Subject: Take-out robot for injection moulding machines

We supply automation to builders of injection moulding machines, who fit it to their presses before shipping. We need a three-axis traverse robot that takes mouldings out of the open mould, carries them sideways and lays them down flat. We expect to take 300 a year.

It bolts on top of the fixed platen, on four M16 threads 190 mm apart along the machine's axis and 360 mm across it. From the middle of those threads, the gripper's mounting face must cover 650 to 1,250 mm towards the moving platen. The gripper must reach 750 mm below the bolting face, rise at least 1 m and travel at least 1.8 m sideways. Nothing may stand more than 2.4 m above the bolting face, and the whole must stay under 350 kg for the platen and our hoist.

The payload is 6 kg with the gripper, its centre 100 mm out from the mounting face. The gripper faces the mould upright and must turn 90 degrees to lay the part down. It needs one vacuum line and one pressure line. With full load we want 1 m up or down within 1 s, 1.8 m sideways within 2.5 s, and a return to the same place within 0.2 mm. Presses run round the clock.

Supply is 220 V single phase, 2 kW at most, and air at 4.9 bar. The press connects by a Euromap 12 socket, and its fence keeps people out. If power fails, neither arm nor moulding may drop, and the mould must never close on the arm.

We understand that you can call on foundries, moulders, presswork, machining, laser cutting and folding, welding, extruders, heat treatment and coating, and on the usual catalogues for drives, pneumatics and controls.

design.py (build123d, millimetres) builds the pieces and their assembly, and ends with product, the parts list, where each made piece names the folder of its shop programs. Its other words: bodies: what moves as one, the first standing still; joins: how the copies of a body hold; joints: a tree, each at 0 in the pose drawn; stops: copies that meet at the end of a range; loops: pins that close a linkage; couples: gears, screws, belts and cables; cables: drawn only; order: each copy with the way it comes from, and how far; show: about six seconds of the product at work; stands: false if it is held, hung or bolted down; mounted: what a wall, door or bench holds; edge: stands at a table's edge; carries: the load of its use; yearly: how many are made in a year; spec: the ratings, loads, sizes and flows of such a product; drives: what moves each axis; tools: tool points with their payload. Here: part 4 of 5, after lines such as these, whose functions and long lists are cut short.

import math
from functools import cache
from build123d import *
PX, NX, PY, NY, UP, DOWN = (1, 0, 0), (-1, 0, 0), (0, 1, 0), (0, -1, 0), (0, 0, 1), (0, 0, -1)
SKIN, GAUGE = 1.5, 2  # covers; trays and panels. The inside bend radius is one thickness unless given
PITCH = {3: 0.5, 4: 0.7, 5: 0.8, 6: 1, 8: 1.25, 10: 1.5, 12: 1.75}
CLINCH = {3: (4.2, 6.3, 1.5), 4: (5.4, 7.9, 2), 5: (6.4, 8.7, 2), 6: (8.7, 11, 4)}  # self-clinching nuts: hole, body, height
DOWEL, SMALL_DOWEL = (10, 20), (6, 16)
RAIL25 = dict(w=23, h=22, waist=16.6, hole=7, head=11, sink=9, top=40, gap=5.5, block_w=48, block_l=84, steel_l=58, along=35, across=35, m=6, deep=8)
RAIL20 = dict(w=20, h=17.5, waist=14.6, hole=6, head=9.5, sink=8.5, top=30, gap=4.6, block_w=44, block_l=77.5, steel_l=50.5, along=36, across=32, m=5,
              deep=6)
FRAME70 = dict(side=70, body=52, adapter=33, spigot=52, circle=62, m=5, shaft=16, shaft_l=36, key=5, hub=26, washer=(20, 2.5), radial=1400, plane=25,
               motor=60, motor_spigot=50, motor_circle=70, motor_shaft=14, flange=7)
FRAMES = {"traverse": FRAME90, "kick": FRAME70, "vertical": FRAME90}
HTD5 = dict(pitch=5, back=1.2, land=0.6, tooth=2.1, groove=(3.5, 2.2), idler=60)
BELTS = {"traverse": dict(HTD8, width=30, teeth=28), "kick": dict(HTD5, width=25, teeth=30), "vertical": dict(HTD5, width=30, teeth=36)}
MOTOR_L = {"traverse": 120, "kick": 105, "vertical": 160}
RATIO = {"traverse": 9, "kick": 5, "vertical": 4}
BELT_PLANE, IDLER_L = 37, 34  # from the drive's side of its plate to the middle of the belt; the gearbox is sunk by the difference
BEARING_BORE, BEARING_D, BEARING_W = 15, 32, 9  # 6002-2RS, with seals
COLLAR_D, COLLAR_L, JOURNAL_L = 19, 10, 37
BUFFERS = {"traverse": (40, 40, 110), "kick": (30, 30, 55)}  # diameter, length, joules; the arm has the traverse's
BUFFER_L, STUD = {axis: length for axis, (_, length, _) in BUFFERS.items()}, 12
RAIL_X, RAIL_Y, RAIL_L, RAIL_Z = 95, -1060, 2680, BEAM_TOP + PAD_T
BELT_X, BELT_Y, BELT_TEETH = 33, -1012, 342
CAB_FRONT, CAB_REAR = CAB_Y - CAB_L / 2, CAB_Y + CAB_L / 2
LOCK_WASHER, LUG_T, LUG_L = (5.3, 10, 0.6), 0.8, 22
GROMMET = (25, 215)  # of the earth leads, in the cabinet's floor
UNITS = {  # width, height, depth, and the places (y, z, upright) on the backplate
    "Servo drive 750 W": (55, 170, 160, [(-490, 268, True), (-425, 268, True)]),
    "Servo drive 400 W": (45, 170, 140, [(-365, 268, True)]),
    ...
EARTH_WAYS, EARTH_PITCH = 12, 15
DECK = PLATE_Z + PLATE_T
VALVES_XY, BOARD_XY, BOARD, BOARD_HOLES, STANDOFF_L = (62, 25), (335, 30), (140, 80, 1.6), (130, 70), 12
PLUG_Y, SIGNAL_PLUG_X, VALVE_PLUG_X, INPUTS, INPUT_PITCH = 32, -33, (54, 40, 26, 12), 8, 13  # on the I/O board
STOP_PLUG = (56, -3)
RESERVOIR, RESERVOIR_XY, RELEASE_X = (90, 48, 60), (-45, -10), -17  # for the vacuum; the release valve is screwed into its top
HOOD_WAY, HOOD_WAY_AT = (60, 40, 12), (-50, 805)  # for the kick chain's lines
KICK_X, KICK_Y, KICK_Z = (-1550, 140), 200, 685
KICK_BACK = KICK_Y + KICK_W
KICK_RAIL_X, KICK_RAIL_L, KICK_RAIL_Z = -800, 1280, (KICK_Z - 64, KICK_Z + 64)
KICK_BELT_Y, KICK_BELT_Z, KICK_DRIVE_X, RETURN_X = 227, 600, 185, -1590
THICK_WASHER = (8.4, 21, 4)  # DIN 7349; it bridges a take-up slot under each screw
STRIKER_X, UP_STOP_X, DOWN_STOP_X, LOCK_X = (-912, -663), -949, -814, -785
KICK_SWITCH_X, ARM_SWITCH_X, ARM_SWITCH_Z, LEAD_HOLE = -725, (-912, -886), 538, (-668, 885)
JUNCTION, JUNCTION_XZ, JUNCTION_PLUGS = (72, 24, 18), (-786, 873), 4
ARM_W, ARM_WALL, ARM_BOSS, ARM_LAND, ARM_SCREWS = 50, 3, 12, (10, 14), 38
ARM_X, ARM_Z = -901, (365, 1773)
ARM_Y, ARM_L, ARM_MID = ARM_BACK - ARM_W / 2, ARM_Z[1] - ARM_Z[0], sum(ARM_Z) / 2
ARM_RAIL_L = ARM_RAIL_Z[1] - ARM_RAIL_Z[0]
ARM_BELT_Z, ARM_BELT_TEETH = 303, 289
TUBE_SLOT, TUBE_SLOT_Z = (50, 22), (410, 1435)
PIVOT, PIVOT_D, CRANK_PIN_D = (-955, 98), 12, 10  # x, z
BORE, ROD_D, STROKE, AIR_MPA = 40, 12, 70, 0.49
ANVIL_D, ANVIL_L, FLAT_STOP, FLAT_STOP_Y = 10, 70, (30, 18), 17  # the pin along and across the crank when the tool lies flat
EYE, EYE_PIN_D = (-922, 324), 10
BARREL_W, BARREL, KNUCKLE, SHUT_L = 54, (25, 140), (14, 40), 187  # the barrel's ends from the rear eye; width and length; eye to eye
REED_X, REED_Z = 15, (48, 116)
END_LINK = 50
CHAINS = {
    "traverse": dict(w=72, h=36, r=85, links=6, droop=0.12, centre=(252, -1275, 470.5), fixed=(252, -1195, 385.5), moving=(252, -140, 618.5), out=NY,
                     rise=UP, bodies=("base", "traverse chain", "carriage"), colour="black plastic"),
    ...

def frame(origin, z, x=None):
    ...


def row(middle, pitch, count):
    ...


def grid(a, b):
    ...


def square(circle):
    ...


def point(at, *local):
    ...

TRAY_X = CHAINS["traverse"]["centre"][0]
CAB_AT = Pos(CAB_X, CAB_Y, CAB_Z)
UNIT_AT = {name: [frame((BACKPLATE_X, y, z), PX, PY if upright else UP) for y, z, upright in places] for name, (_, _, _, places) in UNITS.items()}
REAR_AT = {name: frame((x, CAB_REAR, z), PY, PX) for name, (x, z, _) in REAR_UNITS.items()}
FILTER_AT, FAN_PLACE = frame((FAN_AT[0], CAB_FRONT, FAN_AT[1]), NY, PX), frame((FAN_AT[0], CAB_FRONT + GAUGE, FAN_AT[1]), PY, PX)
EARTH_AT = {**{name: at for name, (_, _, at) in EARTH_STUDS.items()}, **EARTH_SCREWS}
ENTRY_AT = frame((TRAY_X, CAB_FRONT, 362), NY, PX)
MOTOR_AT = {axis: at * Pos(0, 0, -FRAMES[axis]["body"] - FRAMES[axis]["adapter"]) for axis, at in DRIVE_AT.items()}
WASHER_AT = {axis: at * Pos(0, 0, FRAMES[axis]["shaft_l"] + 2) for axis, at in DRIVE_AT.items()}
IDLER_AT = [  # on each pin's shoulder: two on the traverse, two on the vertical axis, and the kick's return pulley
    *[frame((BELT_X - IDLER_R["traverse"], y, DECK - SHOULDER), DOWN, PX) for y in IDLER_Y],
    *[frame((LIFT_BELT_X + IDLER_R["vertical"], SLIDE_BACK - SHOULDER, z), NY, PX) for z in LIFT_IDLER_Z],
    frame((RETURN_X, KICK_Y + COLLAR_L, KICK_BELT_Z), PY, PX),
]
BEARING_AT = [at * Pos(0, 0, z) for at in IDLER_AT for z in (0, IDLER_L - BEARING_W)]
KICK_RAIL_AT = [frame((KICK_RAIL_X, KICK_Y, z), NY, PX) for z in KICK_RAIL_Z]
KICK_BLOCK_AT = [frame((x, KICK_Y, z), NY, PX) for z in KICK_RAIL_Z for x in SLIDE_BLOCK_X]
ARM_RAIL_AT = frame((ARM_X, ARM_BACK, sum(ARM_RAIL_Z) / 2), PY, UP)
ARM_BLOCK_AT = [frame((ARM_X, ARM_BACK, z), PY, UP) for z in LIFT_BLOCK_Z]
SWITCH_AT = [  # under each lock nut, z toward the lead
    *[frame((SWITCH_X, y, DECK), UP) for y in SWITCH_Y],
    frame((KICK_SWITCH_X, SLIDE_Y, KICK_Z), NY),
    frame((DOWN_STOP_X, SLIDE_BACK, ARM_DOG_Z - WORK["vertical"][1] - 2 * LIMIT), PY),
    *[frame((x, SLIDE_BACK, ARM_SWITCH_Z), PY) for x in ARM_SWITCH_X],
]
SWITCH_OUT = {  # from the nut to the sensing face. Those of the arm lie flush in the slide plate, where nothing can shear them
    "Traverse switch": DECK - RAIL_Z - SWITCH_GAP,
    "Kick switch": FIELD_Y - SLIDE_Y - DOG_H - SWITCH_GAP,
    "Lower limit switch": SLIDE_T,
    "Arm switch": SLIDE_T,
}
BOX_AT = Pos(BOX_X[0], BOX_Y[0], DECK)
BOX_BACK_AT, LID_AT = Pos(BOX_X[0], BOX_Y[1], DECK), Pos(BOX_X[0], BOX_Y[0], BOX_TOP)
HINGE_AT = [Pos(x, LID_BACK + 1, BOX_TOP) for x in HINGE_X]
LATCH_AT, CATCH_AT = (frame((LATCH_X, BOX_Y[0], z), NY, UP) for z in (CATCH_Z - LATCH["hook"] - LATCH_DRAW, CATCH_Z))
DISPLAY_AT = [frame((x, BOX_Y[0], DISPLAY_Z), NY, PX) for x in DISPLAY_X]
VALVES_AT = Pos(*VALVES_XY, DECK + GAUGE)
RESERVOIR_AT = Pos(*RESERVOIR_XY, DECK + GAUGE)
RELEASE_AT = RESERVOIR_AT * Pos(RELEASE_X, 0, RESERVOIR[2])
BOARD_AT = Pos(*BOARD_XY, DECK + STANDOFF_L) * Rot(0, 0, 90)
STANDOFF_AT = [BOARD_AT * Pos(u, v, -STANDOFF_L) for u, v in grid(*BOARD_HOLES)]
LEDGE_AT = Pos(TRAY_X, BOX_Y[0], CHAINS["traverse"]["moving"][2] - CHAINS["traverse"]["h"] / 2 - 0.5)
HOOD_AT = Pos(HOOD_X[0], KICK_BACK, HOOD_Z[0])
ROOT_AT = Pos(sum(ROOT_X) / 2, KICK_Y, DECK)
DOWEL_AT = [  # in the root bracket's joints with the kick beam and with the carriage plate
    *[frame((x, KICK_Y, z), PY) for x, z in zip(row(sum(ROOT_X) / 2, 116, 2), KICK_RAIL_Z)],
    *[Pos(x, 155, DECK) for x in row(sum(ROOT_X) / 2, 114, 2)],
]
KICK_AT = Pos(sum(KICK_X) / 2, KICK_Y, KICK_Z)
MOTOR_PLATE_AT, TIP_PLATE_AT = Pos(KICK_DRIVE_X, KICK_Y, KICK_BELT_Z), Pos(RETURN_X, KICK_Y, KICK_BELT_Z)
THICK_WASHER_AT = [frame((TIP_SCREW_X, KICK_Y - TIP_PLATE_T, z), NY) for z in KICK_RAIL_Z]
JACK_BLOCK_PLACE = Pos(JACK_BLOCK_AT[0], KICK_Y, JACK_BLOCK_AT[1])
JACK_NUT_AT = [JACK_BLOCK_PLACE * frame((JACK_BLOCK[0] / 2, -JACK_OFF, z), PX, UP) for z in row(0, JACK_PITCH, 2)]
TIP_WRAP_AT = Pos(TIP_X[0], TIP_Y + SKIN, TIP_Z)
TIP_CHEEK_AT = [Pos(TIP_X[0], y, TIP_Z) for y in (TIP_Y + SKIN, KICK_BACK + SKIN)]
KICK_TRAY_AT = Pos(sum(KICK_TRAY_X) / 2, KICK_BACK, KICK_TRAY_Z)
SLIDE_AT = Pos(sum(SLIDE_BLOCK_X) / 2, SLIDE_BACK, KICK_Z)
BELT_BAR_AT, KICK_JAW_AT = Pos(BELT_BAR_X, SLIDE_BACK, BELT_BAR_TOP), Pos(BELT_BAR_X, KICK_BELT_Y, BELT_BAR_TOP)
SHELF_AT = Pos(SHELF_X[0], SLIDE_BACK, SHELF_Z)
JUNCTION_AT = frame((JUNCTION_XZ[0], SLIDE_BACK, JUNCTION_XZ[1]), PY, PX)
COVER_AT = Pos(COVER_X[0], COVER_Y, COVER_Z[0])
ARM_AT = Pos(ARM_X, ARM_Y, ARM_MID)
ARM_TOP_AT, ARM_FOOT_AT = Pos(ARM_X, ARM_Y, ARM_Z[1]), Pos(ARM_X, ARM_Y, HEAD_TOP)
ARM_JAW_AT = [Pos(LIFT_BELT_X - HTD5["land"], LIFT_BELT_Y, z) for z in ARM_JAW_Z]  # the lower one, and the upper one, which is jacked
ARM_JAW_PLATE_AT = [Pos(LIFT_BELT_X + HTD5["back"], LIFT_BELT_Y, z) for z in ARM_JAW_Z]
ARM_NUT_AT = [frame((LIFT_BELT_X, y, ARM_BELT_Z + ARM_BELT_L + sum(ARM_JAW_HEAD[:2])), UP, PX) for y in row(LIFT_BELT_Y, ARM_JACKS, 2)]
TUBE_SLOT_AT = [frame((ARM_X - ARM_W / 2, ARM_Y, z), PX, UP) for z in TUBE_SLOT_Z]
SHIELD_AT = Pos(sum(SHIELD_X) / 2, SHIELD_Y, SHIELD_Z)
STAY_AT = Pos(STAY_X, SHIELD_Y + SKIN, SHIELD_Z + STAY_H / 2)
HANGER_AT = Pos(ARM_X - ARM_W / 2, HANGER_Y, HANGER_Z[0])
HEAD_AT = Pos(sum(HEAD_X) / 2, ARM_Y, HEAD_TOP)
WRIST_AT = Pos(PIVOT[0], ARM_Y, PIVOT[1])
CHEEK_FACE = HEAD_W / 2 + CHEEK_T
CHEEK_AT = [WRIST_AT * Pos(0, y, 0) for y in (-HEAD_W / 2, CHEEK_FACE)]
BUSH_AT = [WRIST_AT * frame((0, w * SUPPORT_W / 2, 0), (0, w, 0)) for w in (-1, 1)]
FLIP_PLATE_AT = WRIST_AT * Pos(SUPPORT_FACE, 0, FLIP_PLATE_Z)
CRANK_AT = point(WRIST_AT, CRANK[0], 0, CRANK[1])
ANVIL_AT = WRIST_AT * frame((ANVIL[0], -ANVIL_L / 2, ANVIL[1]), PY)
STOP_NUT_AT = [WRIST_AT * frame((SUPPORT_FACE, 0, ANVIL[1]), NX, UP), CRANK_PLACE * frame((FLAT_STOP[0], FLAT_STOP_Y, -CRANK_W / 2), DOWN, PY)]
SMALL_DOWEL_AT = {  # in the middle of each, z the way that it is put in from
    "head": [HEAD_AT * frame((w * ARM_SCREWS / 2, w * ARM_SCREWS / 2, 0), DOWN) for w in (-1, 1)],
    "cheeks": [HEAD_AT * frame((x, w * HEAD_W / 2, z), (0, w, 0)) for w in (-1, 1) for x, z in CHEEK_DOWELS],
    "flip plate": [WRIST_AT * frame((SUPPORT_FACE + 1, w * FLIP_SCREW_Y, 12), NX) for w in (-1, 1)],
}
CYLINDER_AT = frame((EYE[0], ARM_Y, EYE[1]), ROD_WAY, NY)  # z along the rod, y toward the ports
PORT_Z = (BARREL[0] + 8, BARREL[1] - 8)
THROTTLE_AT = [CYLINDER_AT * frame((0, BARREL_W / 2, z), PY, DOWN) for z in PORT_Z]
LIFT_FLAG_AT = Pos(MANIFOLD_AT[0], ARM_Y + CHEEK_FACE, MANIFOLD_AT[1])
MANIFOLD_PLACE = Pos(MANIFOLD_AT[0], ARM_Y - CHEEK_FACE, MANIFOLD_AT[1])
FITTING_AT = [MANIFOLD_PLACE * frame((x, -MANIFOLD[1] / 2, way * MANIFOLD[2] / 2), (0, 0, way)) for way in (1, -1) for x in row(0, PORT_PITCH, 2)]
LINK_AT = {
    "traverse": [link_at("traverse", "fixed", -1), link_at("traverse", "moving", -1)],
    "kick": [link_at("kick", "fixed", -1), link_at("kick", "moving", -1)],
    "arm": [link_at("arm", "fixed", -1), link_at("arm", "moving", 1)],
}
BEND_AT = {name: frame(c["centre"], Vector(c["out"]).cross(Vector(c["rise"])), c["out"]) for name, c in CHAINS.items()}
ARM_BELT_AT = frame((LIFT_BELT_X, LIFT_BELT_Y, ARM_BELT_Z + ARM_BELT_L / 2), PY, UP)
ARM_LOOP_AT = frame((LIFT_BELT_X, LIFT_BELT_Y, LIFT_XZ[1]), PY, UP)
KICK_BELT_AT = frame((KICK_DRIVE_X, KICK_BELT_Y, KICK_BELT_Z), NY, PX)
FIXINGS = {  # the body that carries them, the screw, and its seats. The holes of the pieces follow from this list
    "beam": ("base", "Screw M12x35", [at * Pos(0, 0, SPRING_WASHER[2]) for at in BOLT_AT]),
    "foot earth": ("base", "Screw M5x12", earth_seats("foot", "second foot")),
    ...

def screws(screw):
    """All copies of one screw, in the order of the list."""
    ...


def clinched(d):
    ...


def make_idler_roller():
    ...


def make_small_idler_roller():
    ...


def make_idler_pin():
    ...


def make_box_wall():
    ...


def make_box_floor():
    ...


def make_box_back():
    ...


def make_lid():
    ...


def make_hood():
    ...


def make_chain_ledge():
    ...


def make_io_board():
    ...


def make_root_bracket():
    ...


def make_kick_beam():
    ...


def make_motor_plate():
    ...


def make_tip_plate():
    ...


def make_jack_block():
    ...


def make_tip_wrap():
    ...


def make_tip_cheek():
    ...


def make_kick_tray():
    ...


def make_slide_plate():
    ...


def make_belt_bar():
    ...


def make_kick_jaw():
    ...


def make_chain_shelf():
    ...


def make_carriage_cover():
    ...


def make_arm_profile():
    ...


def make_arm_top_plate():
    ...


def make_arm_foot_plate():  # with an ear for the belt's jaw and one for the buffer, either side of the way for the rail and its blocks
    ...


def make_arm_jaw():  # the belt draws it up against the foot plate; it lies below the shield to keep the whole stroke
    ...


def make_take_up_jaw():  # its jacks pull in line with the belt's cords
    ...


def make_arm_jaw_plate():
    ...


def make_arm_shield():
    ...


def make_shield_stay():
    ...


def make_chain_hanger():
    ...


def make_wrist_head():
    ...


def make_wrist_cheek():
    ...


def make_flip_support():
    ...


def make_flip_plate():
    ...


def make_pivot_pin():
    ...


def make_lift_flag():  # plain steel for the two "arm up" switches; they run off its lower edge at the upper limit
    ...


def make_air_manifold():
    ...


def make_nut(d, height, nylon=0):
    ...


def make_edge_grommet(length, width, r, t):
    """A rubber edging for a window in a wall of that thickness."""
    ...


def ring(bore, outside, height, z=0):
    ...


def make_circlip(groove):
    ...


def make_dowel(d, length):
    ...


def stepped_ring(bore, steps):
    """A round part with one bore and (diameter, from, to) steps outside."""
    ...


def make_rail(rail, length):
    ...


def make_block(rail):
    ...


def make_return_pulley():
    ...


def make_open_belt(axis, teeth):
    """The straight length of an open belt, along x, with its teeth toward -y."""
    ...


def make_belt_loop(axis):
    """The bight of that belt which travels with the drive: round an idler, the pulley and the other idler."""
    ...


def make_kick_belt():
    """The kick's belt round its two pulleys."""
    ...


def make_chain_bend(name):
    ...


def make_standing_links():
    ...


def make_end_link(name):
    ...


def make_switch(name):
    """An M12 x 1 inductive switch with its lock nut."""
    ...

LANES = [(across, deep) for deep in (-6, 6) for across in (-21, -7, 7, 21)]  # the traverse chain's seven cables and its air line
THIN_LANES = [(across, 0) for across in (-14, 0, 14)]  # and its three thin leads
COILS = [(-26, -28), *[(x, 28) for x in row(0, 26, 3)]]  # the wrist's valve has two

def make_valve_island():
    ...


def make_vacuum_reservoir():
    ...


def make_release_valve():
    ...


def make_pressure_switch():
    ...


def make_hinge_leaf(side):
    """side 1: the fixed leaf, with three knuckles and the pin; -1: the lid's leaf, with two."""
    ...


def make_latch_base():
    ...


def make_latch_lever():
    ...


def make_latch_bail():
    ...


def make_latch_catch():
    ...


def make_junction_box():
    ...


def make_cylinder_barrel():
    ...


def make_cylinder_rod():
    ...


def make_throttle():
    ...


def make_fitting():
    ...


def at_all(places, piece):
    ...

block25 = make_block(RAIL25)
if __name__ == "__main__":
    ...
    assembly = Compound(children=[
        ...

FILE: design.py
        WASHER_AT["kick"] * ring(5.3, *FRAME70["washer"]),  # Washer M5-1
        *at_all(IDLER_AT, make_idler_pin()),  # Idler pin
        *at_all(IDLER_AT[:2], make_idler_roller()),  # Idler roller
        *at_all(IDLER_AT[2:4], make_small_idler_roller()),  # Small idler roller
        IDLER_AT[4] * make_return_pulley(),  # Return pulley-1
        *at_all(BEARING_AT, ring(BEARING_BORE, 20.4, BEARING_W)),  # Bearing inner ring
        *at_all(BEARING_AT, ring(20.6, BEARING_D, BEARING_W)),  # Bearing outer ring
        *at_all(IDLER_AT, ring(BEARING_BORE + 0.2, COLLAR_D, IDLER_L - 2 * BEARING_W, BEARING_W)),  # Bearing spacer
        *at_all([at * Pos(0, 0, IDLER_L + 0.05) for at in IDLER_AT], make_circlip(14.3)),  # Circlip 15
        *at_all(SWITCH_AT[:2], make_switch("Traverse switch")),  # Traverse switch
        SWITCH_AT[2] * make_switch("Kick switch"),  # Kick switch-1
        SWITCH_AT[3] * make_switch("Lower limit switch"),  # Lower limit switch-1
        *at_all(SWITCH_AT[4:], make_switch("Arm switch")),  # Arm switch
        BOX_AT * make_box_wall(),  # Box wall-1
        BOX_AT * make_box_floor(),  # Box floor-1
        BOX_BACK_AT * make_box_back(),  # Box back-1
        LID_AT * make_lid(),  # Lid-1
        HOOD_AT * make_hood(),  # Hood-1
        LEDGE_AT * make_chain_ledge(),  # Chain ledge-1
        frame((HOOD_WAY_AT[0], KICK_BACK, HOOD_WAY_AT[1]), PY, PX) * make_edge_grommet(*HOOD_WAY, SKIN),  # Hood grommet-1
        *at_all(STANDOFF_AT, ring(3, 4.2, STANDOFF_L)),  # Standoff
        BOARD_AT * make_io_board(),  # IO board-1
        VALVES_AT * make_valve_island(),  # Valve island-1
        RESERVOIR_AT * make_vacuum_reservoir(),  # Vacuum reservoir-1
        RELEASE_AT * make_release_valve(),  # Release valve-1
        *at_all(DISPLAY_AT, make_pressure_switch()),  # Pressure switch
        *at_all(HINGE_AT, make_hinge_leaf(1)),  # Fixed leaf
        *at_all(HINGE_AT, make_hinge_leaf(-1)),  # Lid leaf
        LATCH_AT * make_latch_base(),  # Latch base-1
        LATCH_AT * make_latch_lever(),  # Latch lever-1
        LATCH_AT * make_latch_bail(),  # Latch bail-1
        CATCH_AT * make_latch_catch(),  # Latch catch-1
        ROOT_AT * make_root_bracket(),  # Root bracket-1
        *at_all([at * Pos(0, 0, -DOWEL[1] / 2) for at in DOWEL_AT], make_dowel(*DOWEL)),  # Dowel
        KICK_AT * make_kick_beam(),  # Kick beam-1
        *at_all(KICK_RAIL_AT, make_rail(RAIL25, KICK_RAIL_L)),  # Kick rail
        *at_all(KICK_BLOCK_AT, block25),  # Kick block
        MOTOR_PLATE_AT * make_motor_plate(),  # Motor plate-1
        TIP_PLATE_AT * make_tip_plate(),  # Tip plate-1
        *at_all(THICK_WASHER_AT, ring(*THICK_WASHER)),  # Thick washer
        JACK_BLOCK_PLACE * make_jack_block(),  # Jack block-1
        *at_all(JACK_NUT_AT + ARM_NUT_AT, make_nut(6, 3)),  # Lock nut M6
        *at_all(STOP_NUT_AT, make_nut(8, 4)),  # Lock nut M8
        KICK_BELT_AT * make_kick_belt(),  # Kick belt-1
        TIP_WRAP_AT * make_tip_wrap(),  # Tip wrap-1
        *at_all(TIP_CHEEK_AT, make_tip_cheek()),  # Tip cheek
        KICK_TRAY_AT * make_kick_tray(),  # Kick tray-1
        SLIDE_AT * make_slide_plate(),  # Slide plate-1
        BELT_BAR_AT * make_belt_bar(),  # Belt bar-1
        KICK_JAW_AT * make_kick_jaw(),  # Kick jaw-1
        SHELF_AT * make_chain_shelf(),  # Chain shelf-1
        JUNCTION_AT * make_junction_box(),  # Junction box-1
        COVER_AT * make_carriage_cover(),  # Carriage cover-1
        ARM_AT * make_arm_profile(),  # Arm profile-1
        *at_all(TUBE_SLOT_AT, make_edge_grommet(*TUBE_SLOT, TUBE_SLOT[1] / 2, ARM_WALL)),  # Slot grommet
        ARM_RAIL_AT * make_rail(RAIL20, ARM_RAIL_L),  # Arm rail-1
        *at_all(ARM_BLOCK_AT, make_block(RAIL20)),  # Arm block
        ARM_TOP_AT * make_arm_top_plate(),  # Arm top plate-1
        ARM_FOOT_AT * make_arm_foot_plate(),  # Arm foot plate-1
        ARM_JAW_AT[0] * make_arm_jaw(),  # Arm jaw-1
        ARM_JAW_AT[1] * make_take_up_jaw(),  # Take up jaw-1
        *at_all(ARM_JAW_PLATE_AT, make_arm_jaw_plate()),  # Arm jaw plate
        ARM_BELT_AT * make_open_belt("vertical", ARM_BELT_TEETH),  # Arm belt-1
        ARM_LOOP_AT * make_belt_loop("vertical"),  # Arm belt bight-1
        SHIELD_AT * make_arm_shield(),  # Arm shield-1
        STAY_AT * make_shield_stay(),  # Shield stay-1
        HANGER_AT * make_chain_hanger(),  # Chain hanger-1
        HEAD_AT * make_wrist_head(),  # Wrist head-1
        *at_all(CHEEK_AT, make_wrist_cheek()),  # Wrist cheek
        WRIST_AT * make_flip_support(),  # Flip support-1
        FLIP_PLATE_AT * make_flip_plate(),  # Flip plate-1
        WRIST_AT * frame((0, -CHEEK_FACE, 0), PY) * make_pivot_pin(),  # Pivot pin-1
        WRIST_AT * frame((0, CHEEK_FACE + 0.15, 0), PY, UP) * make_circlip(11.5),  # Circlip 12-1
        *at_all(BUSH_AT, stepped_ring(PIVOT_D + 0.02, [(PIVOT_D + 2.04, -11, 0), (20, 0, 1)])),  # Bush
        frame((EYE[0], ARM_Y - 27.5, EYE[1]), PY) * make_dowel(EYE_PIN_D, 55),  # Eye pin-1
        frame(Vector(CRANK_AT) - (0, 25, 0), PY) * make_dowel(CRANK_PIN_D, 50),  # Crank pin-1
        ANVIL_AT * make_dowel(ANVIL_D, ANVIL_L),  # Anvil pin-1
        *at_all([at * Pos(0, 0, -SMALL_DOWEL[1] / 2) for some in SMALL_DOWEL_AT.values() for at in some], make_dowel(*SMALL_DOWEL)),  # Small dowel
        LIFT_FLAG_AT * make_lift_flag(),  # Lift flag-1
        CYLINDER_AT * make_cylinder_barrel(),  # Cylinder barrel-1
        CYLINDER_AT * make_cylinder_rod(),  # Cylinder rod-1
        *at_all(THROTTLE_AT, make_throttle()),  # Flow control
        MANIFOLD_PLACE * make_air_manifold(),  # Air manifold-1
        *at_all(FITTING_AT, make_fitting()),  # Air fitting
        *at_all(LINK_AT["traverse"], make_end_link("traverse")),  # Traverse chain end
        BEND_AT["traverse"] * make_chain_bend("traverse"),  # Traverse chain bend-1
        *at_all(LINK_AT["kick"], make_end_link("kick")),  # Kick chain end
        BEND_AT["kick"] * make_chain_bend("kick"),  # Kick chain bend-1
        *at_all(LINK_AT["arm"], make_end_link("arm")),  # Arm chain end
        BEND_AT["arm"] * make_chain_bend("arm"),  # Arm chain bend-1
        frame(CHAINS["arm"]["fixed"], PX, UP) * make_standing_links(),  # Arm chain links-1
        *clinched(3),  # Clinch nut M3
        *clinched(4),  # Clinch nut M4
        *clinched(5),  # Clinch nut M5
        *clinched(6),  # Clinch nut M6
        *screws("Button screw M3x6"),  # Button screw M3x6
        *screws("Button screw M4x6"),  # Button screw M4x6
        *screws("Button screw M4x8"),  # Button screw M4x8
        *screws("Button screw M5x8"),  # Button screw M5x8
        *screws("Button screw M5x10"),  # Button screw M5x10
        *screws("Button screw M6x16"),  # Button screw M6x16
        *screws("Countersunk screw M3x6"),  # Countersunk screw M3x6
        *screws("Countersunk screw M5x20"),  # Countersunk screw M5x20
        *screws("Countersunk screw M8x25"),  # Countersunk screw M8x25
        *screws("Countersunk screw M8x30"),  # Countersunk screw M8x30
        *screws("Hex screw M6x45"),  # Hex screw M6x45
        *screws("Screw M4x10"),  # Screw M4x10
        *screws("Screw M4x16"),  # Screw M4x16
        *screws("Screw M4x25"),  # Screw M4x25
        *screws("Screw M4x40"),  # Screw M4x40
        *screws("Screw M5x12"),  # Screw M5x12
        *screws("Screw M5x16"),  # Screw M5x16
        *screws("Screw M5x25"),  # Screw M5x25
        *screws("Screw M5x30"),  # Screw M5x30
        *screws("Screw M5x35"),  # Screw M5x35
        *screws("Screw M6x8"),  # Screw M6x8
        *screws("Screw M6x12"),  # Screw M6x12
        *screws("Screw M6x16"),  # Screw M6x16
        *screws("Screw M6x20"),  # Screw M6x20
        *screws("Screw M6x25"),  # Screw M6x25
        *screws("Screw M6x40"),  # Screw M6x40
        *screws("Screw M8x20"),  # Screw M8x20
        *screws("Screw M8x25"),  # Screw M8x25
        *screws("Screw M8x30"),  # Screw M8x30
        *screws("Screw M8x35"),  # Screw M8x35
        *screws("Screw M8x45"),  # Screw M8x45
        *screws("Screw M10x30"),  # Screw M10x30
        *screws("Screw M12x35"),  # Screw M12x35
        *screws("Set screw M4x6"),  # Set screw M4x6
        *screws("Set screw M6x25"),  # Set screw M6x25
        *screws("Set screw M8x25"),  # Set screw M8x25
        *screws("Set screw M8x30"),  # Set screw M8x30
    ])


# ================================================================ Cables and air lines
# Rails: 220 V, 16 A from the mains socket through the two-pole breaker and the filter, in 1.5 mm2; behind two contactors in series it feeds
#        the three servo drives (15, 15 and 8 A peak to their motors), each with a braking resistor of its own. 24 V, 4.5 A from the
#        current-limited power supply for controller, relays, fan and switches. The stop rail is that 24 V behind the safety relay's instant
#        contacts; it alone feeds the brake (0.5 A) and the valve coils (4 x 0.1 A, 1 x 0.2 A). Air at 0.49 MPa from the filter regulator, which has a
#        lock-out and a non-return valve.
# Traverse and kick motor: a 750 W and the 400 W drive, each by a 4 x 1.5 mm2 cable with earth core and a shielded encoder cable through the
#        traverse chain.
# Vertical motor: the other 750 W drive, by such cables through the traverse and the kick chain; the brake's pair runs in the motor cable
#        from that drive's brake output, which is fed from the stop rail.
# Valve coils: four low-side drivers on the I/O board, fed from the stop rail by a lead of its own. Without power the wrist's 5/3 valve shuts
#        both of the cylinder's lines, so the tool stays where it is, and grip and vacuum stay on. The ejector's driver also switches the
#        release valve, which under power cuts the gripper off from the vacuum reservoir and lets air in.
# Proximity, reed and pressure switches: the board's eight inputs. The 14-core signal cable joins the board to the controller.
# Arm up: two PNP switches give 24 V only while they see the lift flag. Their own cable takes them as two channels to the interlock relay,
#        whose contacts free the mould by the press socket and tell the controller. A broken or earthed core never reads as "arm up".
# Stop button and guard chain: by the pendant and the press socket to the safety relay. It cuts the stop rail at once, which shuts the brake,
#        holds the wrist and makes the controller brake the axes; 0.3 s later it cuts the drives' safe-torque-off inputs and drops both
#        contactors, whose mirror contacts it watches. The belts and the arm are guarded by the press's fence, which is in that chain.
# Fan: straight from the power supply.
# Earth: from the mains socket to the earth bar, and from there to backplate, foot, cabinet, door, drives, filter, power supply and riding box,
#        and on to the kick carriage, in 2.5 mm2. Each wire has a terminal or a stud of its own.
def bent(body, corners, r=25):
    """Points and headings of a line that runs straight from corner to corner and rounds each with r."""
    corners = [Vector(c) for c in corners]
    runs = [b - a for a, b in zip(corners, corners[1:])]
    points = [(corners[0], runs[0])]
    for corner, a, b in zip(corners[1:], runs, runs[1:]):
        back = min(r * math.tan(math.radians(a.get_angle(b)) / 2), 0.48 * a.length, 0.48 * b.length)
        points += [(corner - a.normalized() * back, a), (corner + b.normalized() * back, b)]
    return [[body, [*p], [*way.normalized()]] for p, way in [*points, (corners[-1], runs[-1])]]


def through_chain(name, across, deep):
    """A lane of a chain from its fixed to its moving end: across its width, and deep toward the bend's centre."""
    c = CHAINS[name]
    out, rise = Vector(c["out"]), Vector(c["rise"])
    side = out.cross(rise) * across
    points = [(c["bodies"][0], Vector(c["fixed"]) + side + rise * deep, out)]
    for turn in map(math.radians, row(90, 45, 5)):
        spoke, way = out * math.sin(turn) - rise * math.cos(turn), out * math.cos(turn) + rise * math.sin(turn)
        points.append((c["bodies"][1], Vector(c["centre"]) + side + spoke * (c["r"] - deep), way))
    points.append((c["bodies"][2], Vector(c["moving"]) + side - rise * deep, (rise * c["droop"] - out).normalized()))
    return [[body, [*p], [*way]] for body, p, way in points]


def lane(name, place, before, after):
    """That lane, with the corners by which a line comes to the chain and leaves it."""
    out, way = Vector(CHAINS[name]["out"]), through_chain(name, *place)
    tails = [[Vector(end[1]) - out * k for k in (END_LINK + 25, 10)] for end in (way[0], way[-1])]
    return bent(way[0][0], [*before, *tails[0]]) + way + bent(way[-1][0], [*tails[1][::-1], *after])


def line(d, finish, *runs):
    return {"d": d, "finish": finish, "through": [p for run in runs for p in run]}


def chain_runs(name):
    c = CHAINS[name]
    d = c["h"] / 4
    count = round(c["w"] / d)
    sides, levels = row(0, (c["w"] - d) / (count - 1), count), row(0, d, 4)
    ways = [through_chain(name, side, deep) for side in sides for deep in levels if side in sides[::count - 1] or deep in levels[::3]]
    return [line(d, c["colour"], run) for way in ways for run in (way[:2], way[-2:])]


def terminal(name, which, copy=0, across=0):
    _, h, d, _ = UNITS[name]
    return point(UNIT_AT[name][copy], across, which * h / 3, d)


def earth_terminal(k):
    return point(UNIT_AT["Earth bar"][0], 0, row(0, EARTH_PITCH, EARTH_WAYS)[k], UNITS["Earth bar"][2])


def socket(axis, encoder):
    return point(MOTOR_AT[axis], FRAMES[axis]["motor"] / 2 + (14 if encoder else 16), 0, (15 if encoder else 53) - MOTOR_L[axis])


def rear(name, x=0):
    return point(REAR_AT[name], x, 0, -14)


def wire(d, finish, a, b, x):
    """A wire in the cabinet, which runs in front of the units at x."""
    turns = [[p, (x, *p[1:])] if p[1] < CAB_REAR - 20 else [p, (p[0], p[1] - 28, p[2]), (x, p[1] - 28, p[2])] for p in (a, b)]
    return line(d, finish, bent("base", turns[0] + turns[1][::-1], 3 * d))


def to_entry(start, place, x):
    """From a terminal to a hole of the cable entry."""
    hole = Vector(point(ENTRY_AT, -place[0], place[1], 0))
    return [start, (x, *start[1:]), (x, -530, hole.Z), hole + (0, 70, 0), hole - (0, 60, 0)]


def on_board(x, y=PLUG_Y):
    """The end of a lead that comes down on a plug of the I/O board."""
    return [point(BOARD_AT, x, y, z) for z in (90, BOARD[2])]


def on_input(k):
    return on_board(row(0, INPUT_PITCH, INPUTS)[k], -PLUG_Y)


def above(p, height):
    return (p[0], p[1], height)


def kick_lane(k, before, after):
    """Out of the riding box by the hood's window, along the tray and through the kick chain."""
    across, deep = KICK_LANES[k]
    x, y, z = -50 + across, CHAINS["kick"]["fixed"][1] + across, 805 - deep
    return lane("kick", (across, deep), [*before, (x, 130, z), (x, y + 20, z), (-140, y + 20, 720), (-220, y, CHAINS["kick"]["fixed"][2] + deep)],
                after)


def arm_lane(k, after):
    """Through the arm chain, into the arm's upper slot, down its hollow and out of the lower one."""
    across, deep = ARM_LANES[k]
    y, (low, high) = ARM_Y + 0.8 * deep, (z + across for z in TUBE_SLOT_Z)
    x = CHAINS["arm"]["fixed"][0] + across
    rise = CHAINS["arm"]["fixed"][1] - deep
    before = [(-850, 280, 828), (-860, rise + 10, 828), (x, rise, 828)]
    return lane("arm", (across, deep), before,
                [(-958, y, high), (ARM_X + across, y, high), (ARM_X + across, y, low - 2 * across), (-950, y, low - 2 * across), *after])


def valve_port(k, second=0):
    return point(VALVES_AT, 26 * (k - 1), 20 * second - 10, 62)


KICK_LANES = [(across, deep) for deep in (-5, 5) for across in (-13, -4.5, 4.5, 13)] + [(-8.75, 0), (0, 0)]
ARM_LANES = [(across, deep) for deep in (-5, 5) for across in (-7, 0, 7)]
SERVO = {"traverse": ("Servo drive 750 W", 0), "vertical": ("Servo drive 750 W", 1), "kick": ("Servo drive 400 W", 0)}
CABLE, AIR = "black rubber", ("black plastic", "black plastic", "#d9b53c plastic", "#a5281e plastic")


def servo_cable(axis, encoder):
    k = 2 * list(SERVO).index(axis) + encoder
    end, start = socket(axis, encoder), terminal(SERVO[axis][0], encoder - 1, SERVO[axis][1])
    x = TRAY_X - LANES[k][0]
    if axis == "traverse":
        after = [(x, 0, 650), (170, end[1], end[2]), end]
    elif axis == "kick":
        after = [(x, -20, 715), above(end, 715), end]
    else:
        after = [(x, -20, 700), (150, 20 * encoder, 810), (60, 20 * encoder + 40, 810)]
    run = lane("traverse", LANES[k], to_entry(start, LANES[k], 345 + 10 * k), after)
    if axis == "vertical":
        run += kick_lane(3 + 4 * encoder, [(20, 20 * encoder + 60, 810)], [(-815, 325, 935), above(end, 935), end])
    return line(7 if encoder else 8, CABLE, run)


def air_tube(k):
    """From a valve to one of the wrist's flow controls, or to the tool's manifold."""
    if k < 2:
        start, end = valve_port(0, k), point(THROTTLE_AT[k], 20, 0, 13)
        after = [*([(-992, ARM_Y + 6, 345), (-992, ARM_Y + 6, 275)] if k else [(-972, ARM_Y, 370)]), above(end, end[2] + 22), end]
    else:
        start, end = valve_port(1) if k == 2 else point(RELEASE_AT, -18, 0, 32), point(FITTING_AT[3 - k], 0, 0, 18)
        after = [(-968, 92 - 7 * k, 372), (-955, 62 - 4 * k, 335), above(end, end[2] + 22), end]
    return line(6, AIR[k], kick_lane((0, 1, 4, 5)[k], [start, above(start, 805 - KICK_LANES[(0, 1, 4, 5)[k]][1])], []),
                arm_lane((5, 4, 0, 1)[k], after))


def switch_lead(k):
    return [point(SWITCH_AT[k], 0, 0, z) for z in (18, 40)]


def lug(name):
    """The end of a wire in that earth point's lug."""
    return [point(EARTH_AT[name], x, 0, LOCK_WASHER[2] + 3.5) for x in (LUG_L + 15, LUG_L)]


def junction_plug(k):
    return [point(JUNCTION_AT, -row(0, 12, JUNCTION_PLUGS)[k], 0, JUNCTION[2] + z) for z in (32, 12)]


def junction_lead(side):
    """The end of one of the junction box's two moulded cables."""
    return [(-850, 290, 840 + 2 * side), *[point(JUNCTION_AT, -JUNCTION[0] / 2 - x, side, JUNCTION[2] / 2) for x in (22, 0)]]


def from_bar(k, x, *corners):
    """An earth wire from its terminal on the bar, by the plane x in front of the units."""
    start = earth_terminal(k)
    return line(3, GREEN, bent("base", [start, (x, *start[1:]), *corners], 9))


def tails(first, *others):
    """The cores of a cable that part above its first plug on the I/O board for further inputs."""
    return [line(3, CABLE, bent("carriage", [above(on_input(first)[1], DECK + 50), above(on_input(k)[1], DECK + 40), on_input(k)[1]], 10))
            for k in others]


REED = [point(CYLINDER_AT, REED_X, BARREL_W / 2 + 2, z) for z in REED_Z]
BROWN, BLUE, GREEN, RED = "brown plastic", "blue plastic", "green plastic", "red plastic"
DRIVE_UNITS = list(SERVO.values())
CABLES = [
    *[servo_cable(axis, encoder) for axis in SERVO for encoder in (0, 1)],
    line(8, CABLE, lane("traverse", LANES[6], to_entry(terminal("Controller", 1), LANES[6], 405), [(245, -30, 660), *on_board(SIGNAL_PLUG_X)])),
    line(8, "blue plastic", lane("traverse", LANES[7],
                                 [point(REAR_AT["Filter regulator"], -23, 0, 25), (112, -95, 300), (112, -600, 285), (112, -800, 285),
                                  (231, -1000, 391)],
                                 [(225, -50, 690), above(point(VALVES_AT, 28, -47, 0), 690), point(VALVES_AT, 28, -47, 39)])),
    *[air_tube(k) for k in range(4)],
    line(5, CABLE, kick_lane(2, [*on_input(0)[::-1], (300, -15, 825), (0, 0, 825)], []),
         arm_lane(2, [(-975, ARM_Y - REED_X, 380), (-975, ARM_Y - REED_X, REED[0][2]), REED[0]])),
    line(3, CABLE, bent("arm", [REED[0], *[(-962, ARM_Y - REED_X, z) for _, _, z in REED], REED[1]], 6)),
    line(6, CABLE, kick_lane(6, [*on_input(2)[::-1], (300, 15, 835), (0, 20, 835)], junction_lead(5))),
    *tails(0, 1), *tails(2, 3),
    line(4, CABLE, lane("traverse", THIN_LANES[2], to_entry(terminal("Interlock relay", 1), THIN_LANES[2], 290), [(238, -20, 720), (150, 55, 820)]),
         kick_lane(8, [(20, 70, 820)], junction_lead(-5))),
    line(4, CABLE, lane("traverse", THIN_LANES[0], to_entry(terminal("Safety relay", 0, 0, 5), THIN_LANES[0], 300),
                        [(266, -10, 680), *on_board(*STOP_PLUG)])),
    line(4, CABLE, bent("slide", [switch_lead(2)[0], (KICK_SWITCH_X, 92, KICK_Z),
                                  *[(LEAD_HOLE[0], y, LEAD_HOLE[1]) for y in (92, 210)], *junction_plug(0)], 12)),
    line(4, CABLE, bent("slide", [switch_lead(3)[0], (DOWN_STOP_X, 215, SWITCH_AT[3].position.Z), *junction_plug(3)], 12)),
    *[line(4, CABLE, bent("slide", [*switch_lead(4 + k), (-840, 169, 570 + 8 * k), (-800 - 6 * k, 169, 585 + 3 * k), (-800 - 6 * k, 169, 775),
                                    (-785 - 10 * k, 210, 800), *junction_plug(1 + k)], 12)) for k in (0, 1)],
    *[line(4, CABLE, bent("carriage", [*switch_lead(k), (200, -70 + 20 * k, 670), *on_input(4 + k)], 12)) for k in (0, 1)],
    *[line(3, CABLE, bent("carriage", [point(VALVES_AT, *coil, 72), point(VALVES_AT, *coil, 110 + 5 * k), (250, 100 - 8 * k, 740), *on_board(x)], 10))
      for k, (coil, x) in enumerate(zip(COILS, VALVE_PLUG_X))],
    line(3, CABLE, bent("carriage", [point(RELEASE_AT, 24, 0, 22), point(RELEASE_AT, 24, 0, 90), (250, 64, 740), *on_board(VALVE_PLUG_X[3])], 10)),
    line(6, AIR[3], bent("carriage", [valve_port(2), above(valve_port(2), 650), (80, -12, 650), above(point(RESERVOIR_AT, 38, 0, 0), 650),
                                      point(RESERVOIR_AT, 38, 0, RESERVOIR[2] + 10)], 8)),
    *[line(3, CABLE, bent("carriage", [point(at, 8, 8, -28), point(at, 8, 8, -45), (20, -55 + 5 * k, 720), (250, -55 + 5 * k, 720), *on_input(6 + k)],
                          10)) for k, at in enumerate(DISPLAY_AT)],
    *[line(4, AIR[2 + k], bent("carriage", [valve_port(1 + k, 1), above(valve_port(1 + k, 1), 660), point(at, 0, 0, -75), point(at, 0, 0, -36)], 12))
      for k, at in enumerate(DISPLAY_AT)],
    # Earth
    from_bar(0, 205, (205, -165, 150), rear("Mains socket", 5)),
    from_bar(1, 190, (190, -170, 190), *lug("backplate")),
    *[from_bar(2 + k, 180 + 5 * k, *[point(CAB_AT, GROMMET[0] + 3 * k - 1.5, GROMMET[1], z) for z in (13, -15)],
               (135 + 14 * k, -180 - 8 * k, 48 - 12 * k), *lug(name)) for k, name in enumerate(("foot", "second foot"))],
    from_bar(4, 250, (320, -250, 110), *lug("cabinet")),
    from_bar(5, 260, (370, -330, 110), (410, -300, 110), *lug("door")),
    line(3, GREEN, lane("traverse", THIN_LANES[1], to_entry(earth_terminal(6), THIN_LANES[1], 415), [(270, 20, 600), *lug("box")])),
    line(3, GREEN, kick_lane(9, [*lug("box to slide")[::-1], (240, 50, 815), (-50, 70, 815)], [(-830, 260, 900), *lug("slide")])),
    *[wire(3, GREEN, earth_terminal(7 + k), terminal(name, -1, copy, -12), 340) for k, (name, copy) in enumerate(DRIVE_UNITS[::-1])],
    *[wire(3, GREEN, earth_terminal(10 + k), terminal(name, -1, 0, -8), 325) for k, name in enumerate(("Mains filter", "Power supply"))],
    # 220 V
    *[wire(3, colour, a, b, x + 4 * k) for k, colour in enumerate((BROWN, BLUE)) for a, b, x in (
        (rear("Mains socket", -5 * k), terminal("Breaker", -1, 0, 8 * k), 275),
        (terminal("Breaker", 1, 0, 8 * k), terminal("Mains filter", -1, 0, 8 * k), 315),
        (terminal("Mains filter", 1, 0, 8 * k), terminal("Contactor", -1, 0, 8 * k), 255),
        (terminal("Mains filter", 0, 0, 8 * k), terminal("Power supply", -1, 0, 8 * k), 260),
        (terminal("Contactor", 1, 0, 8 * k), terminal("Contactor", -1, 1, 8 * k), 245),
        *[(terminal("Contactor", 1, 1, 8 * k), terminal(name, 1, copy, 8 * k), 320) for name, copy in DRIVE_UNITS])],
    *[wire(4, CABLE, terminal("Braking resistor", -1, k), terminal(name, -1, copy, 14), 330 + 5 * k) for k, (name, copy) in enumerate(DRIVE_UNITS)],
    # 24 V, and the stop rail to the brake's supply and to the controller
    *[wire(1.8, colour, terminal("Power supply", 1, 0, 8 * k), terminal(name, which, 0, 5 * k), 330 + 3 * k)
      for k, colour in enumerate((RED, "black plastic")) for name, which in (("Controller", 0), ("Safety relay", -1), ("Interlock relay", -1))],
    *[line(1.8, colour, bent("base", [terminal("Power supply", 0, 0, 8 * k), (262, -652 + 8 * k, 192), (258 + 3 * k, -675, 200),
                                      point(FAN_PLACE, 3 * k - 55, 40, 25)], 6)) for k, colour in enumerate((RED, "black plastic"))],
    wire(4, CABLE, terminal("Safety relay", 0, 0, 5), terminal("Servo drive 750 W", 0, SERVO["vertical"][1], -12), 335),
    wire(4, CABLE, terminal("Safety relay", 0, 0, 5), terminal("Controller", 0, 0, -8), 345),
    # The safety relay's delayed contacts: each contactor's coil and mirror contact, and each drive's two safe-torque-off inputs
    *[wire(4, CABLE, terminal("Safety relay", 0, 0, -5), terminal("Contactor", 0, k), 280) for k in (0, 1)],
    *[wire(4, CABLE, terminal("Safety relay", 0), terminal(name, 1, copy, -12), 350) for name, copy in DRIVE_UNITS],
    # Pendant, press and the drives' commands
    wire(5, CABLE, rear("Pendant socket"), terminal("Safety relay", 1), 360),
    wire(5, CABLE, rear("Pendant socket", 6), terminal("Controller", -1, 0, 10), 300),
    wire(5, CABLE, rear("Press socket", 20), terminal("Safety relay", 1, 0, 5), 370),
    wire(5, CABLE, rear("Press socket", 10), terminal("Interlock relay", 0), 380),
    wire(4, CABLE, terminal("Interlock relay", 0, 0, 5), terminal("Controller", 0, 0, 12), 355),
    wire(8, CABLE, rear("Press socket"), terminal("Controller", -1, 0, -10), 265),
    *[wire(4, CABLE, terminal("Controller", 1, 0, -6 - 4 * k), terminal(name, 0, copy, 12), 325) for k, (name, copy) in enumerate(DRIVE_UNITS)],
    *[run for name in CHAINS for run in chain_runs(name)],
]

# ================================================================ Product
GREY, DARK = "#c4c7ca paint", "#3a3432 anodised aluminium"

STOCK = {  # material, finish: pieces
    ("mild steel S235", GREY): ["Foot plate", "Pedestal side", "Pedestal web", "Pedestal top", "Cabinet post", "Traverse beam", "Rail pad",
                                "Anchor pad", "Stop pad", "Bulkhead", "Tray bracket", "Beam boss"],
    ("steel DC01", GREY): ["Free end cap", "Root end cap", "Traverse tray", "Cabinet body", "Cabinet roof", "Cabinet front", "Cabinet rear",
                           "Cabinet door", "Box wall", "Box floor", "Box back", "Lid", "Hood",
                           "Chain ledge", "Tip wrap", "Tip cheek", "Kick tray", "Carriage cover", "Chain hanger"],
    ("structural steel S355", GREY): ["Chain shelf"],
    ("aluminium 5052-H32", GREY): ["Arm shield"],
    ("galvanised steel DX51D", "zinc steel"): ["Backplate", "Home flag", "Zone flag", "Lift flag"],
    ("mild steel S235", "zinc steel"): ["Nut bar"],
    ("mild steel S235", "blackened steel"): ["Belt anchor", "Traverse jaw", "Root jaw", "Traverse jaw plate", "Jack block", "Arm jaw plate"],
    ("steel C45", "zinc steel"): ["Idler pin", "Pivot pin"],
    ("aluminium 6063-T6", "aluminium"): ["Kick beam", "Arm profile", "Root bracket"],
    ("aluminium 6061-T6", "aluminium"): ["Idler roller", "Small idler roller", "Motor plate", "Tip plate", "Slide plate", "Belt bar", "Kick jaw",
                                         "Arm top plate", "Arm jaw", "Take up jaw", "Shield stay"],
    ("aluminium 6061-T6", DARK): ["Stop block", "Stop lug", "Carriage plate", "Arm foot plate", "Wrist head", "Wrist cheek", "Flip support",
                                  "Flip plate", "Air manifold"],
    ("FR4", "green plastic"): ["IO board"],
}
MADE = {name: {"folder": name.lower().replace(" ", "_"), "material": material, "finish": finish} for (material, finish), names in STOCK.items()
        for name in names}


def bought(name, material, finish, grams, **more):
    return {"bought": name, "material": material, "finish": finish, "grams": grams, **more}


def threads(d, points, depth, male=False, pitch=None):
    """Threads that run from those points along z."""
    return [{"male": male, "d": d, "pitch": pitch or PITCH[d], "from": [*p], "to": [p[0], p[1], p[2] + depth]} for p in points]


def guide(axis, rail, length, kg_per_m, block_grams):
    name = f"profile rail guide, size {25 if rail is RAIL25 else 20}, {length} long"
    tapped = threads(rail["m"], [(u, v, rail["top"]) for u, v in grid(rail["along"], rail["across"])], -rail["deep"])
    return {f"{axis} rail": bought(name, "steel", "steel", round(kg_per_m * length)),
            f"{axis} block": bought(name, "steel", "#4a4d50 paint", block_grams, threads=tapped)}


def servo(axis, motor, motor_grams, gear_grams):
    f, name = FRAMES[axis], axis.capitalize()
    gearbox, shaft = f"planetary gearbox {f['side']} mm, {RATIO[axis]}:1, {f['radial']} N radial", round(motor_grams / 10)
    tapped = threads(f["m"], [(u, v, 0) for u, v in square(f["circle"])], -15) + threads(f["m"],
        [(u, v, -f["body"] - f["adapter"]) for u, v in square(f["motor_circle"])], 15)
    return {
        f"{name} motor": bought(motor, "steel", "black paint", motor_grams - shaft),
        f"{name} rotor": bought(motor, "steel", "steel", shaft),
        f"{name} gearbox": bought(gearbox, "steel", "aluminium", 0.8 * gear_grams, threads=tapped),
        f"{name} gearbox output": bought(gearbox, "steel", "steel", 0.12 * gear_grams, threads=threads(f["m"], [(0, 0, f["shaft_l"])], -16)),
        f"{name} gearbox input": bought(gearbox, "steel", "steel", 0.08 * gear_grams),
    }


def cable_chain(name, grams):
    c = CHAINS[name]
    sold = f"cable chain {c['h']} x {c['w']}, R{c['r']}, with strain relief in its end links"
    return {f"{name.capitalize()} chain end": bought(sold, "PA6-GF30", c["colour"], 45),
            f"{name.capitalize()} chain bend": bought(sold, "PA6-GF30", c["colour"], grams)}


def proximity(name, finish, output="NPN"):
    thread = threads(12, [(0, 0, 0)], -SWITCH_OUT[name], True, 1)
    return bought(f"inductive switch M12, 24 V, 4 mm, flush, {output}, normally open", "brass", finish, 35, threads=thread)


def buffer(d, length, joules, grams):
    stud = threads(8, [(0, 0, 0)], -STUD, True)
    return bought(f"elastomer buffer {d} x {length}, {joules} J, with steel base and M8 stud", "TPU", "black rubber", grams, threads=stud)


def belt_name(axis, teeth):
    b = BELTS[axis]
    return f"open timing belt HTD {b['pitch']}M-{b['width']} with steel cords, {teeth} teeth"


def pulley(axis, grams):
    b = BELTS[axis]
    name = f"timing pulley HTD {b['pitch']}M-{b['width']}, {b['teeth']} teeth, bore {FRAMES[axis]['shaft']} with keyway"
    return bought(name, "aluminium", "aluminium", grams)


def screw_piece(screw):
    standard = {"Screw": "ISO4762", "Button": "ISO7380", "Countersunk": "ISO10642", "Hex": "ISO4017", "Set": "ISO4026"}[screw.split()[0]]
    return {"bought": f"{standard} {screw.split()[-1]}", "finish": "stainless steel" if standard == "ISO7380" else "blackened steel"}


CYLINDER = f"compact air cylinder {BORE} x {STROKE} with air cushions, swivel flange, bushed knuckle and two reed switches"
BIGHT_TEETH = {"traverse": 16, "vertical": 93}  # what the way round idlers and pulley adds to the straight length
TRAVERSE_BELT, ARM_BELT = belt_name("traverse", BELT_TEETH + BIGHT_TEETH["traverse"]), belt_name("vertical", ARM_BELT_TEETH + BIGHT_TEETH["vertical"])
KICK_BELT = belt_name("kick", 2 * (KICK_DRIVE_X - RETURN_X) // HTD5["pitch"] + BELTS["kick"]["teeth"])
BUTT_HINGE, TOGGLE_LATCH = "butt hinge 50 x 40 x 1.2, steel, 3 screws a leaf", "painted over-centre latch 90 long with wire bail"
BOUGHT = {
    **guide("Traverse", RAIL25, RAIL_L, 3.21, 510), **guide("Kick", RAIL25, KICK_RAIL_L, 3.21, 510), **guide("Arm", RAIL20, ARM_RAIL_L, 2.21, 300),
    **servo("traverse", "AC servo motor 220 V 750 W with 17-bit encoder", 2700, 3500),
    **servo("kick", "AC servo motor 220 V 400 W with 17-bit encoder", 1300, 1400),
    **servo("vertical", "AC servo motor 220 V 750 W with 17-bit encoder and 24 V brake of 3.8 N m", 3400, 3500),
    **cable_chain("traverse", 1100), **cable_chain("kick", 500), **cable_chain("arm", 400),
    "Arm chain links": cable_chain("arm", 120)["Arm chain bend"],
    "Traverse belt": bought(TRAVERSE_BELT, "rubber", "black rubber", 520), "Traverse belt bight": bought(TRAVERSE_BELT, "rubber", "black rubber", 35),
    "Arm belt": bought(ARM_BELT, "rubber", "black rubber", 180), "Arm belt bight": bought(ARM_BELT, "rubber", "black rubber", 50),
    "Kick belt": bought(KICK_BELT, "rubber", "black rubber", 370),
    "Pulley 8M": pulley("traverse", 330), "Pulley 5M": pulley("kick", 115), "Wide pulley 5M": pulley("vertical", 215),
    "Return pulley": bought("timing idler HTD 5M, 30 teeth, bored for two 6002 bearings", "aluminium", "aluminium", 70),
    "Bearing inner ring": {"bought": "BEARING 6002"}, "Bearing outer ring": {"bought": "BEARING 6002"},  # ordered as 6002-2RS
    "Circlip 15": bought("circlip DIN 471 15 x 1", "spring steel", "blackened steel", 0.7, flexible=True),
    "Circlip 12": bought("circlip DIN 471 12 x 1", "spring steel", "blackened steel", 0.5, flexible=True),
    "Washer M6": bought("shaft end washer 6.4 x 28 x 3", "steel", "zinc steel", 14),
    "Washer M5": bought("shaft end washer 5.3 x 20 x 2.5", "steel", "zinc steel", 6),
    "Thick washer": bought("thick washer DIN 7349 8.4 x 21 x 4", "steel", "zinc steel", 9),
    "Spacer": bought("spacer sleeve 8.4 x 16 x 8", "steel", "zinc steel", 9),
    "Bearing spacer": bought("spacer sleeve 15.2 x 19 x 16", "steel", "zinc steel", 13),
    "Bush": bought("flanged composite bush 12 x 14 x 12, flange 20", "steel", "bronze", 5),
    "Eye pin": {"bought": "ISO2338 10x55"}, "Crank pin": {"bought": "ISO2338 10x50"},
    "Anvil pin": bought(f"hardened dowel pin ISO 8734 {ANVIL_D} m6 x {ANVIL_L}", "hardened steel", "steel", 43),
    "Lock nut M6": {"bought": "ISO4035 M6", "finish": "blackened steel"}, "Lock nut M8": {"bought": "ISO4035 M8", "finish": "blackened steel"},
    "Fan nut": {"bought": "ISO10511 M4"}, "Earth nut": {"bought": "ISO4032 M5"}, "Earth stud": {"bought": "STUD M5x10"},
    "Standoff": {"bought": "STANDOFF M3x12"}, "Dowel": {"bought": "ISO2338 {}x{}".format(*DOWEL)},
    "Small dowel": {"bought": "ISO2338 {}x{}".format(*SMALL_DOWEL)},
    **{f"Clinch nut M{d}": {"bought": f"CLINCH M{d}"} for d in CLINCH},
    "Bumper": bought("polyurethane bumper 20 x 15 with M6 stud", "TPU", "#5c1f24 rubber", 10, threads=threads(6, [(0, 0, 0)], -STUD, True)),
    "Large buffer": buffer(*BUFFERS["traverse"], 70), "Buffer": buffer(*BUFFERS["kick"], 35),
    "Lock washer": bought("serrated lock washer DIN 6798 A5.3", "spring steel", "zinc steel", 0.35),
    "Spring washer": bought("split lock washer DIN 127 B12, pressed flat", "spring steel", "blackened steel", 3.8),
    "Earth lug": bought("ring terminal M5 for 2.5 mm2", "copper", "tin", 3),
    "Grommet": bought("rubber grommet 10 x 16", "rubber", "black rubber", 2),
    "Hood grommet": bought("rubber edging for 1.5 mm sheet, 180 long", "rubber", "black rubber", 3),
    "Slot grommet": bought("rubber edging for a 3 mm wall, 125 long", "rubber", "black rubber", 2),
    "Fixed leaf": bought(BUTT_HINGE, "steel", "zinc steel", 13.6), "Lid leaf": bought(BUTT_HINGE, "steel", "zinc steel", 10.4),
    **{f"Latch {part}": bought(TOGGLE_LATCH, "steel", "#55585c paint", grams) for part, grams in (("base", 16), ("lever", 22))},
    "Latch bail": bought(TOGGLE_LATCH, "spring steel", "#55585c paint", 4, flexible=True),  # its wire is the spring of the latch
    "Latch catch": bought("catch plate for toggle latch 90, 30 wide", "steel", "#55585c paint", 8),
    "Junction box": bought("sensor junction box 24 V with four M8 plugs and two moulded cables", "PA6", "black plastic", 55),
    "Servo drive 750 W": bought("servo drive 220 V 750 W with safe torque off, braking chopper and brake output", "aluminium",
                                "#303236 plastic", 1300),
    "Servo drive 400 W": bought("servo drive 220 V 400 W with safe torque off and braking chopper", "aluminium", "#303236 plastic", 1000),
    "Controller": bought("three-axis take-out robot controller 24 V 12 W", "steel", "#50555c paint", 700),
    "Power supply": bought("enclosed power supply 220 V to 24 V 4.5 A", "aluminium", "aluminium", 340),
    "Mains filter": bought("mains filter 250 V 16 A", "steel", "zinc steel", 250),
    "Breaker": bought("circuit breaker, two poles, C 16 A", "PA6", "white plastic", 220),
    "Contactor": bought("contactor 18 A with 24 V coil and mirror contact", "PA6", "grey plastic", 380),
    "Safety relay": bought("safety relay 24 V, two channels, with instant and delayed contacts", "PA6", "yellow plastic", 220),
    "Interlock relay": bought("safety relay 24 V for two PNP channels", "PA6", "yellow plastic", 190),
    "Earth bar": bought(f"earth terminal bar, {EARTH_WAYS} ways", "brass", "brass", 150),
    "Braking resistor": bought("braking resistor 50 ohm 100 W", "aluminium", "aluminium", 200),
    "Mains socket": bought("flanged mains socket 250 V 16 A, three poles", "zinc", "zinc steel", 60),
    "Pendant socket": bought("flanged pendant socket, twelve poles", "zinc", "zinc steel", 60),
    "Press socket": bought("Euromap 12 socket, Han 32 A bulkhead housing with 32 poles", "aluminium", "grey paint", 260),
    "Filter regulator": bought("air filter regulator G1/4 with gauge, lock-out and non-return valve", "aluminium", "#50555c paint", 400),
    "Fan": bought("fan 120 x 25, 24 V 3 W", "PBT-GF30", "black plastic", 160),
    "Fan filter": bought("filter grille 180 x 180", "ABS", "#2a2b2e plastic", 150),
    "Cable entry": bought("cable entry plate for ten cables", "PA6", "black plastic", 45),
    "Valve island": bought("valve island 24 V with a closed-centre 5/3 valve, a normally open 3/2 valve with a non-return valve in its supply, "
                           "a normally open vacuum ejector with a non-return valve, and two gauge ports", "aluminium", "#9a9da2 paint", 800),
    "Vacuum reservoir": bought("vacuum reservoir 0.2 l with push-in inlet and G1/8 outlet", "aluminium", "aluminium", 180,
                               threads=threads(9.728, [(RELEASE_X, 0, RESERVOIR[2])], -8, pitch=0.907)),
    "Release valve": bought("direct-acting 3/2 vacuum valve 24 V 0.2 A, G1/8, open to the gripper without power", "brass", "nickel", 150,
                            threads=threads(9.728, [(0, 0, 0)], -7, True, 0.907)),
    "Pressure switch": bought("digital pressure switch 24 V with panel adapter", "ABS", "#202226 plastic", 45),
    "Traverse switch": proximity("Traverse switch", "#c8641e plastic"), "Kick switch": proximity("Kick switch", "nickel"),
    "Lower limit switch": proximity("Lower limit switch", "nickel"), "Arm switch": proximity("Arm switch", "nickel", "PNP"),
    "Cylinder barrel": bought(CYLINDER, "aluminium", "aluminium", 640,
                              threads=[{"male": False, "d": 9.728, "pitch": 0.907, "from": [0, BARREL_W / 2, z], "to": [0, BARREL_W / 2 - 8, z]}
                                       for z in PORT_Z]),
    "Cylinder rod": bought(CYLINDER, "steel", "chrome", 180),
    "Flow control": bought("flow control elbow G1/8 for 6 mm tube", "brass", "nickel", 20, threads=threads(9.728, [(0, 0, 0)], -7, True, 0.907)),
    "Air fitting": bought("push-in fitting M6 for 6 mm tube", "brass", "nickel", 6, threads=threads(6, [(0, 0, 0)], -5, True)),
    **{screw: screw_piece(screw) for _, screw, _ in FIXINGS.values()},
}


def copies(name, *numbers):
    return [f"{name}-{n}" for n in numbers or (1,)]


def firsts(*names):
    return [f"{name}-1" for name in names]
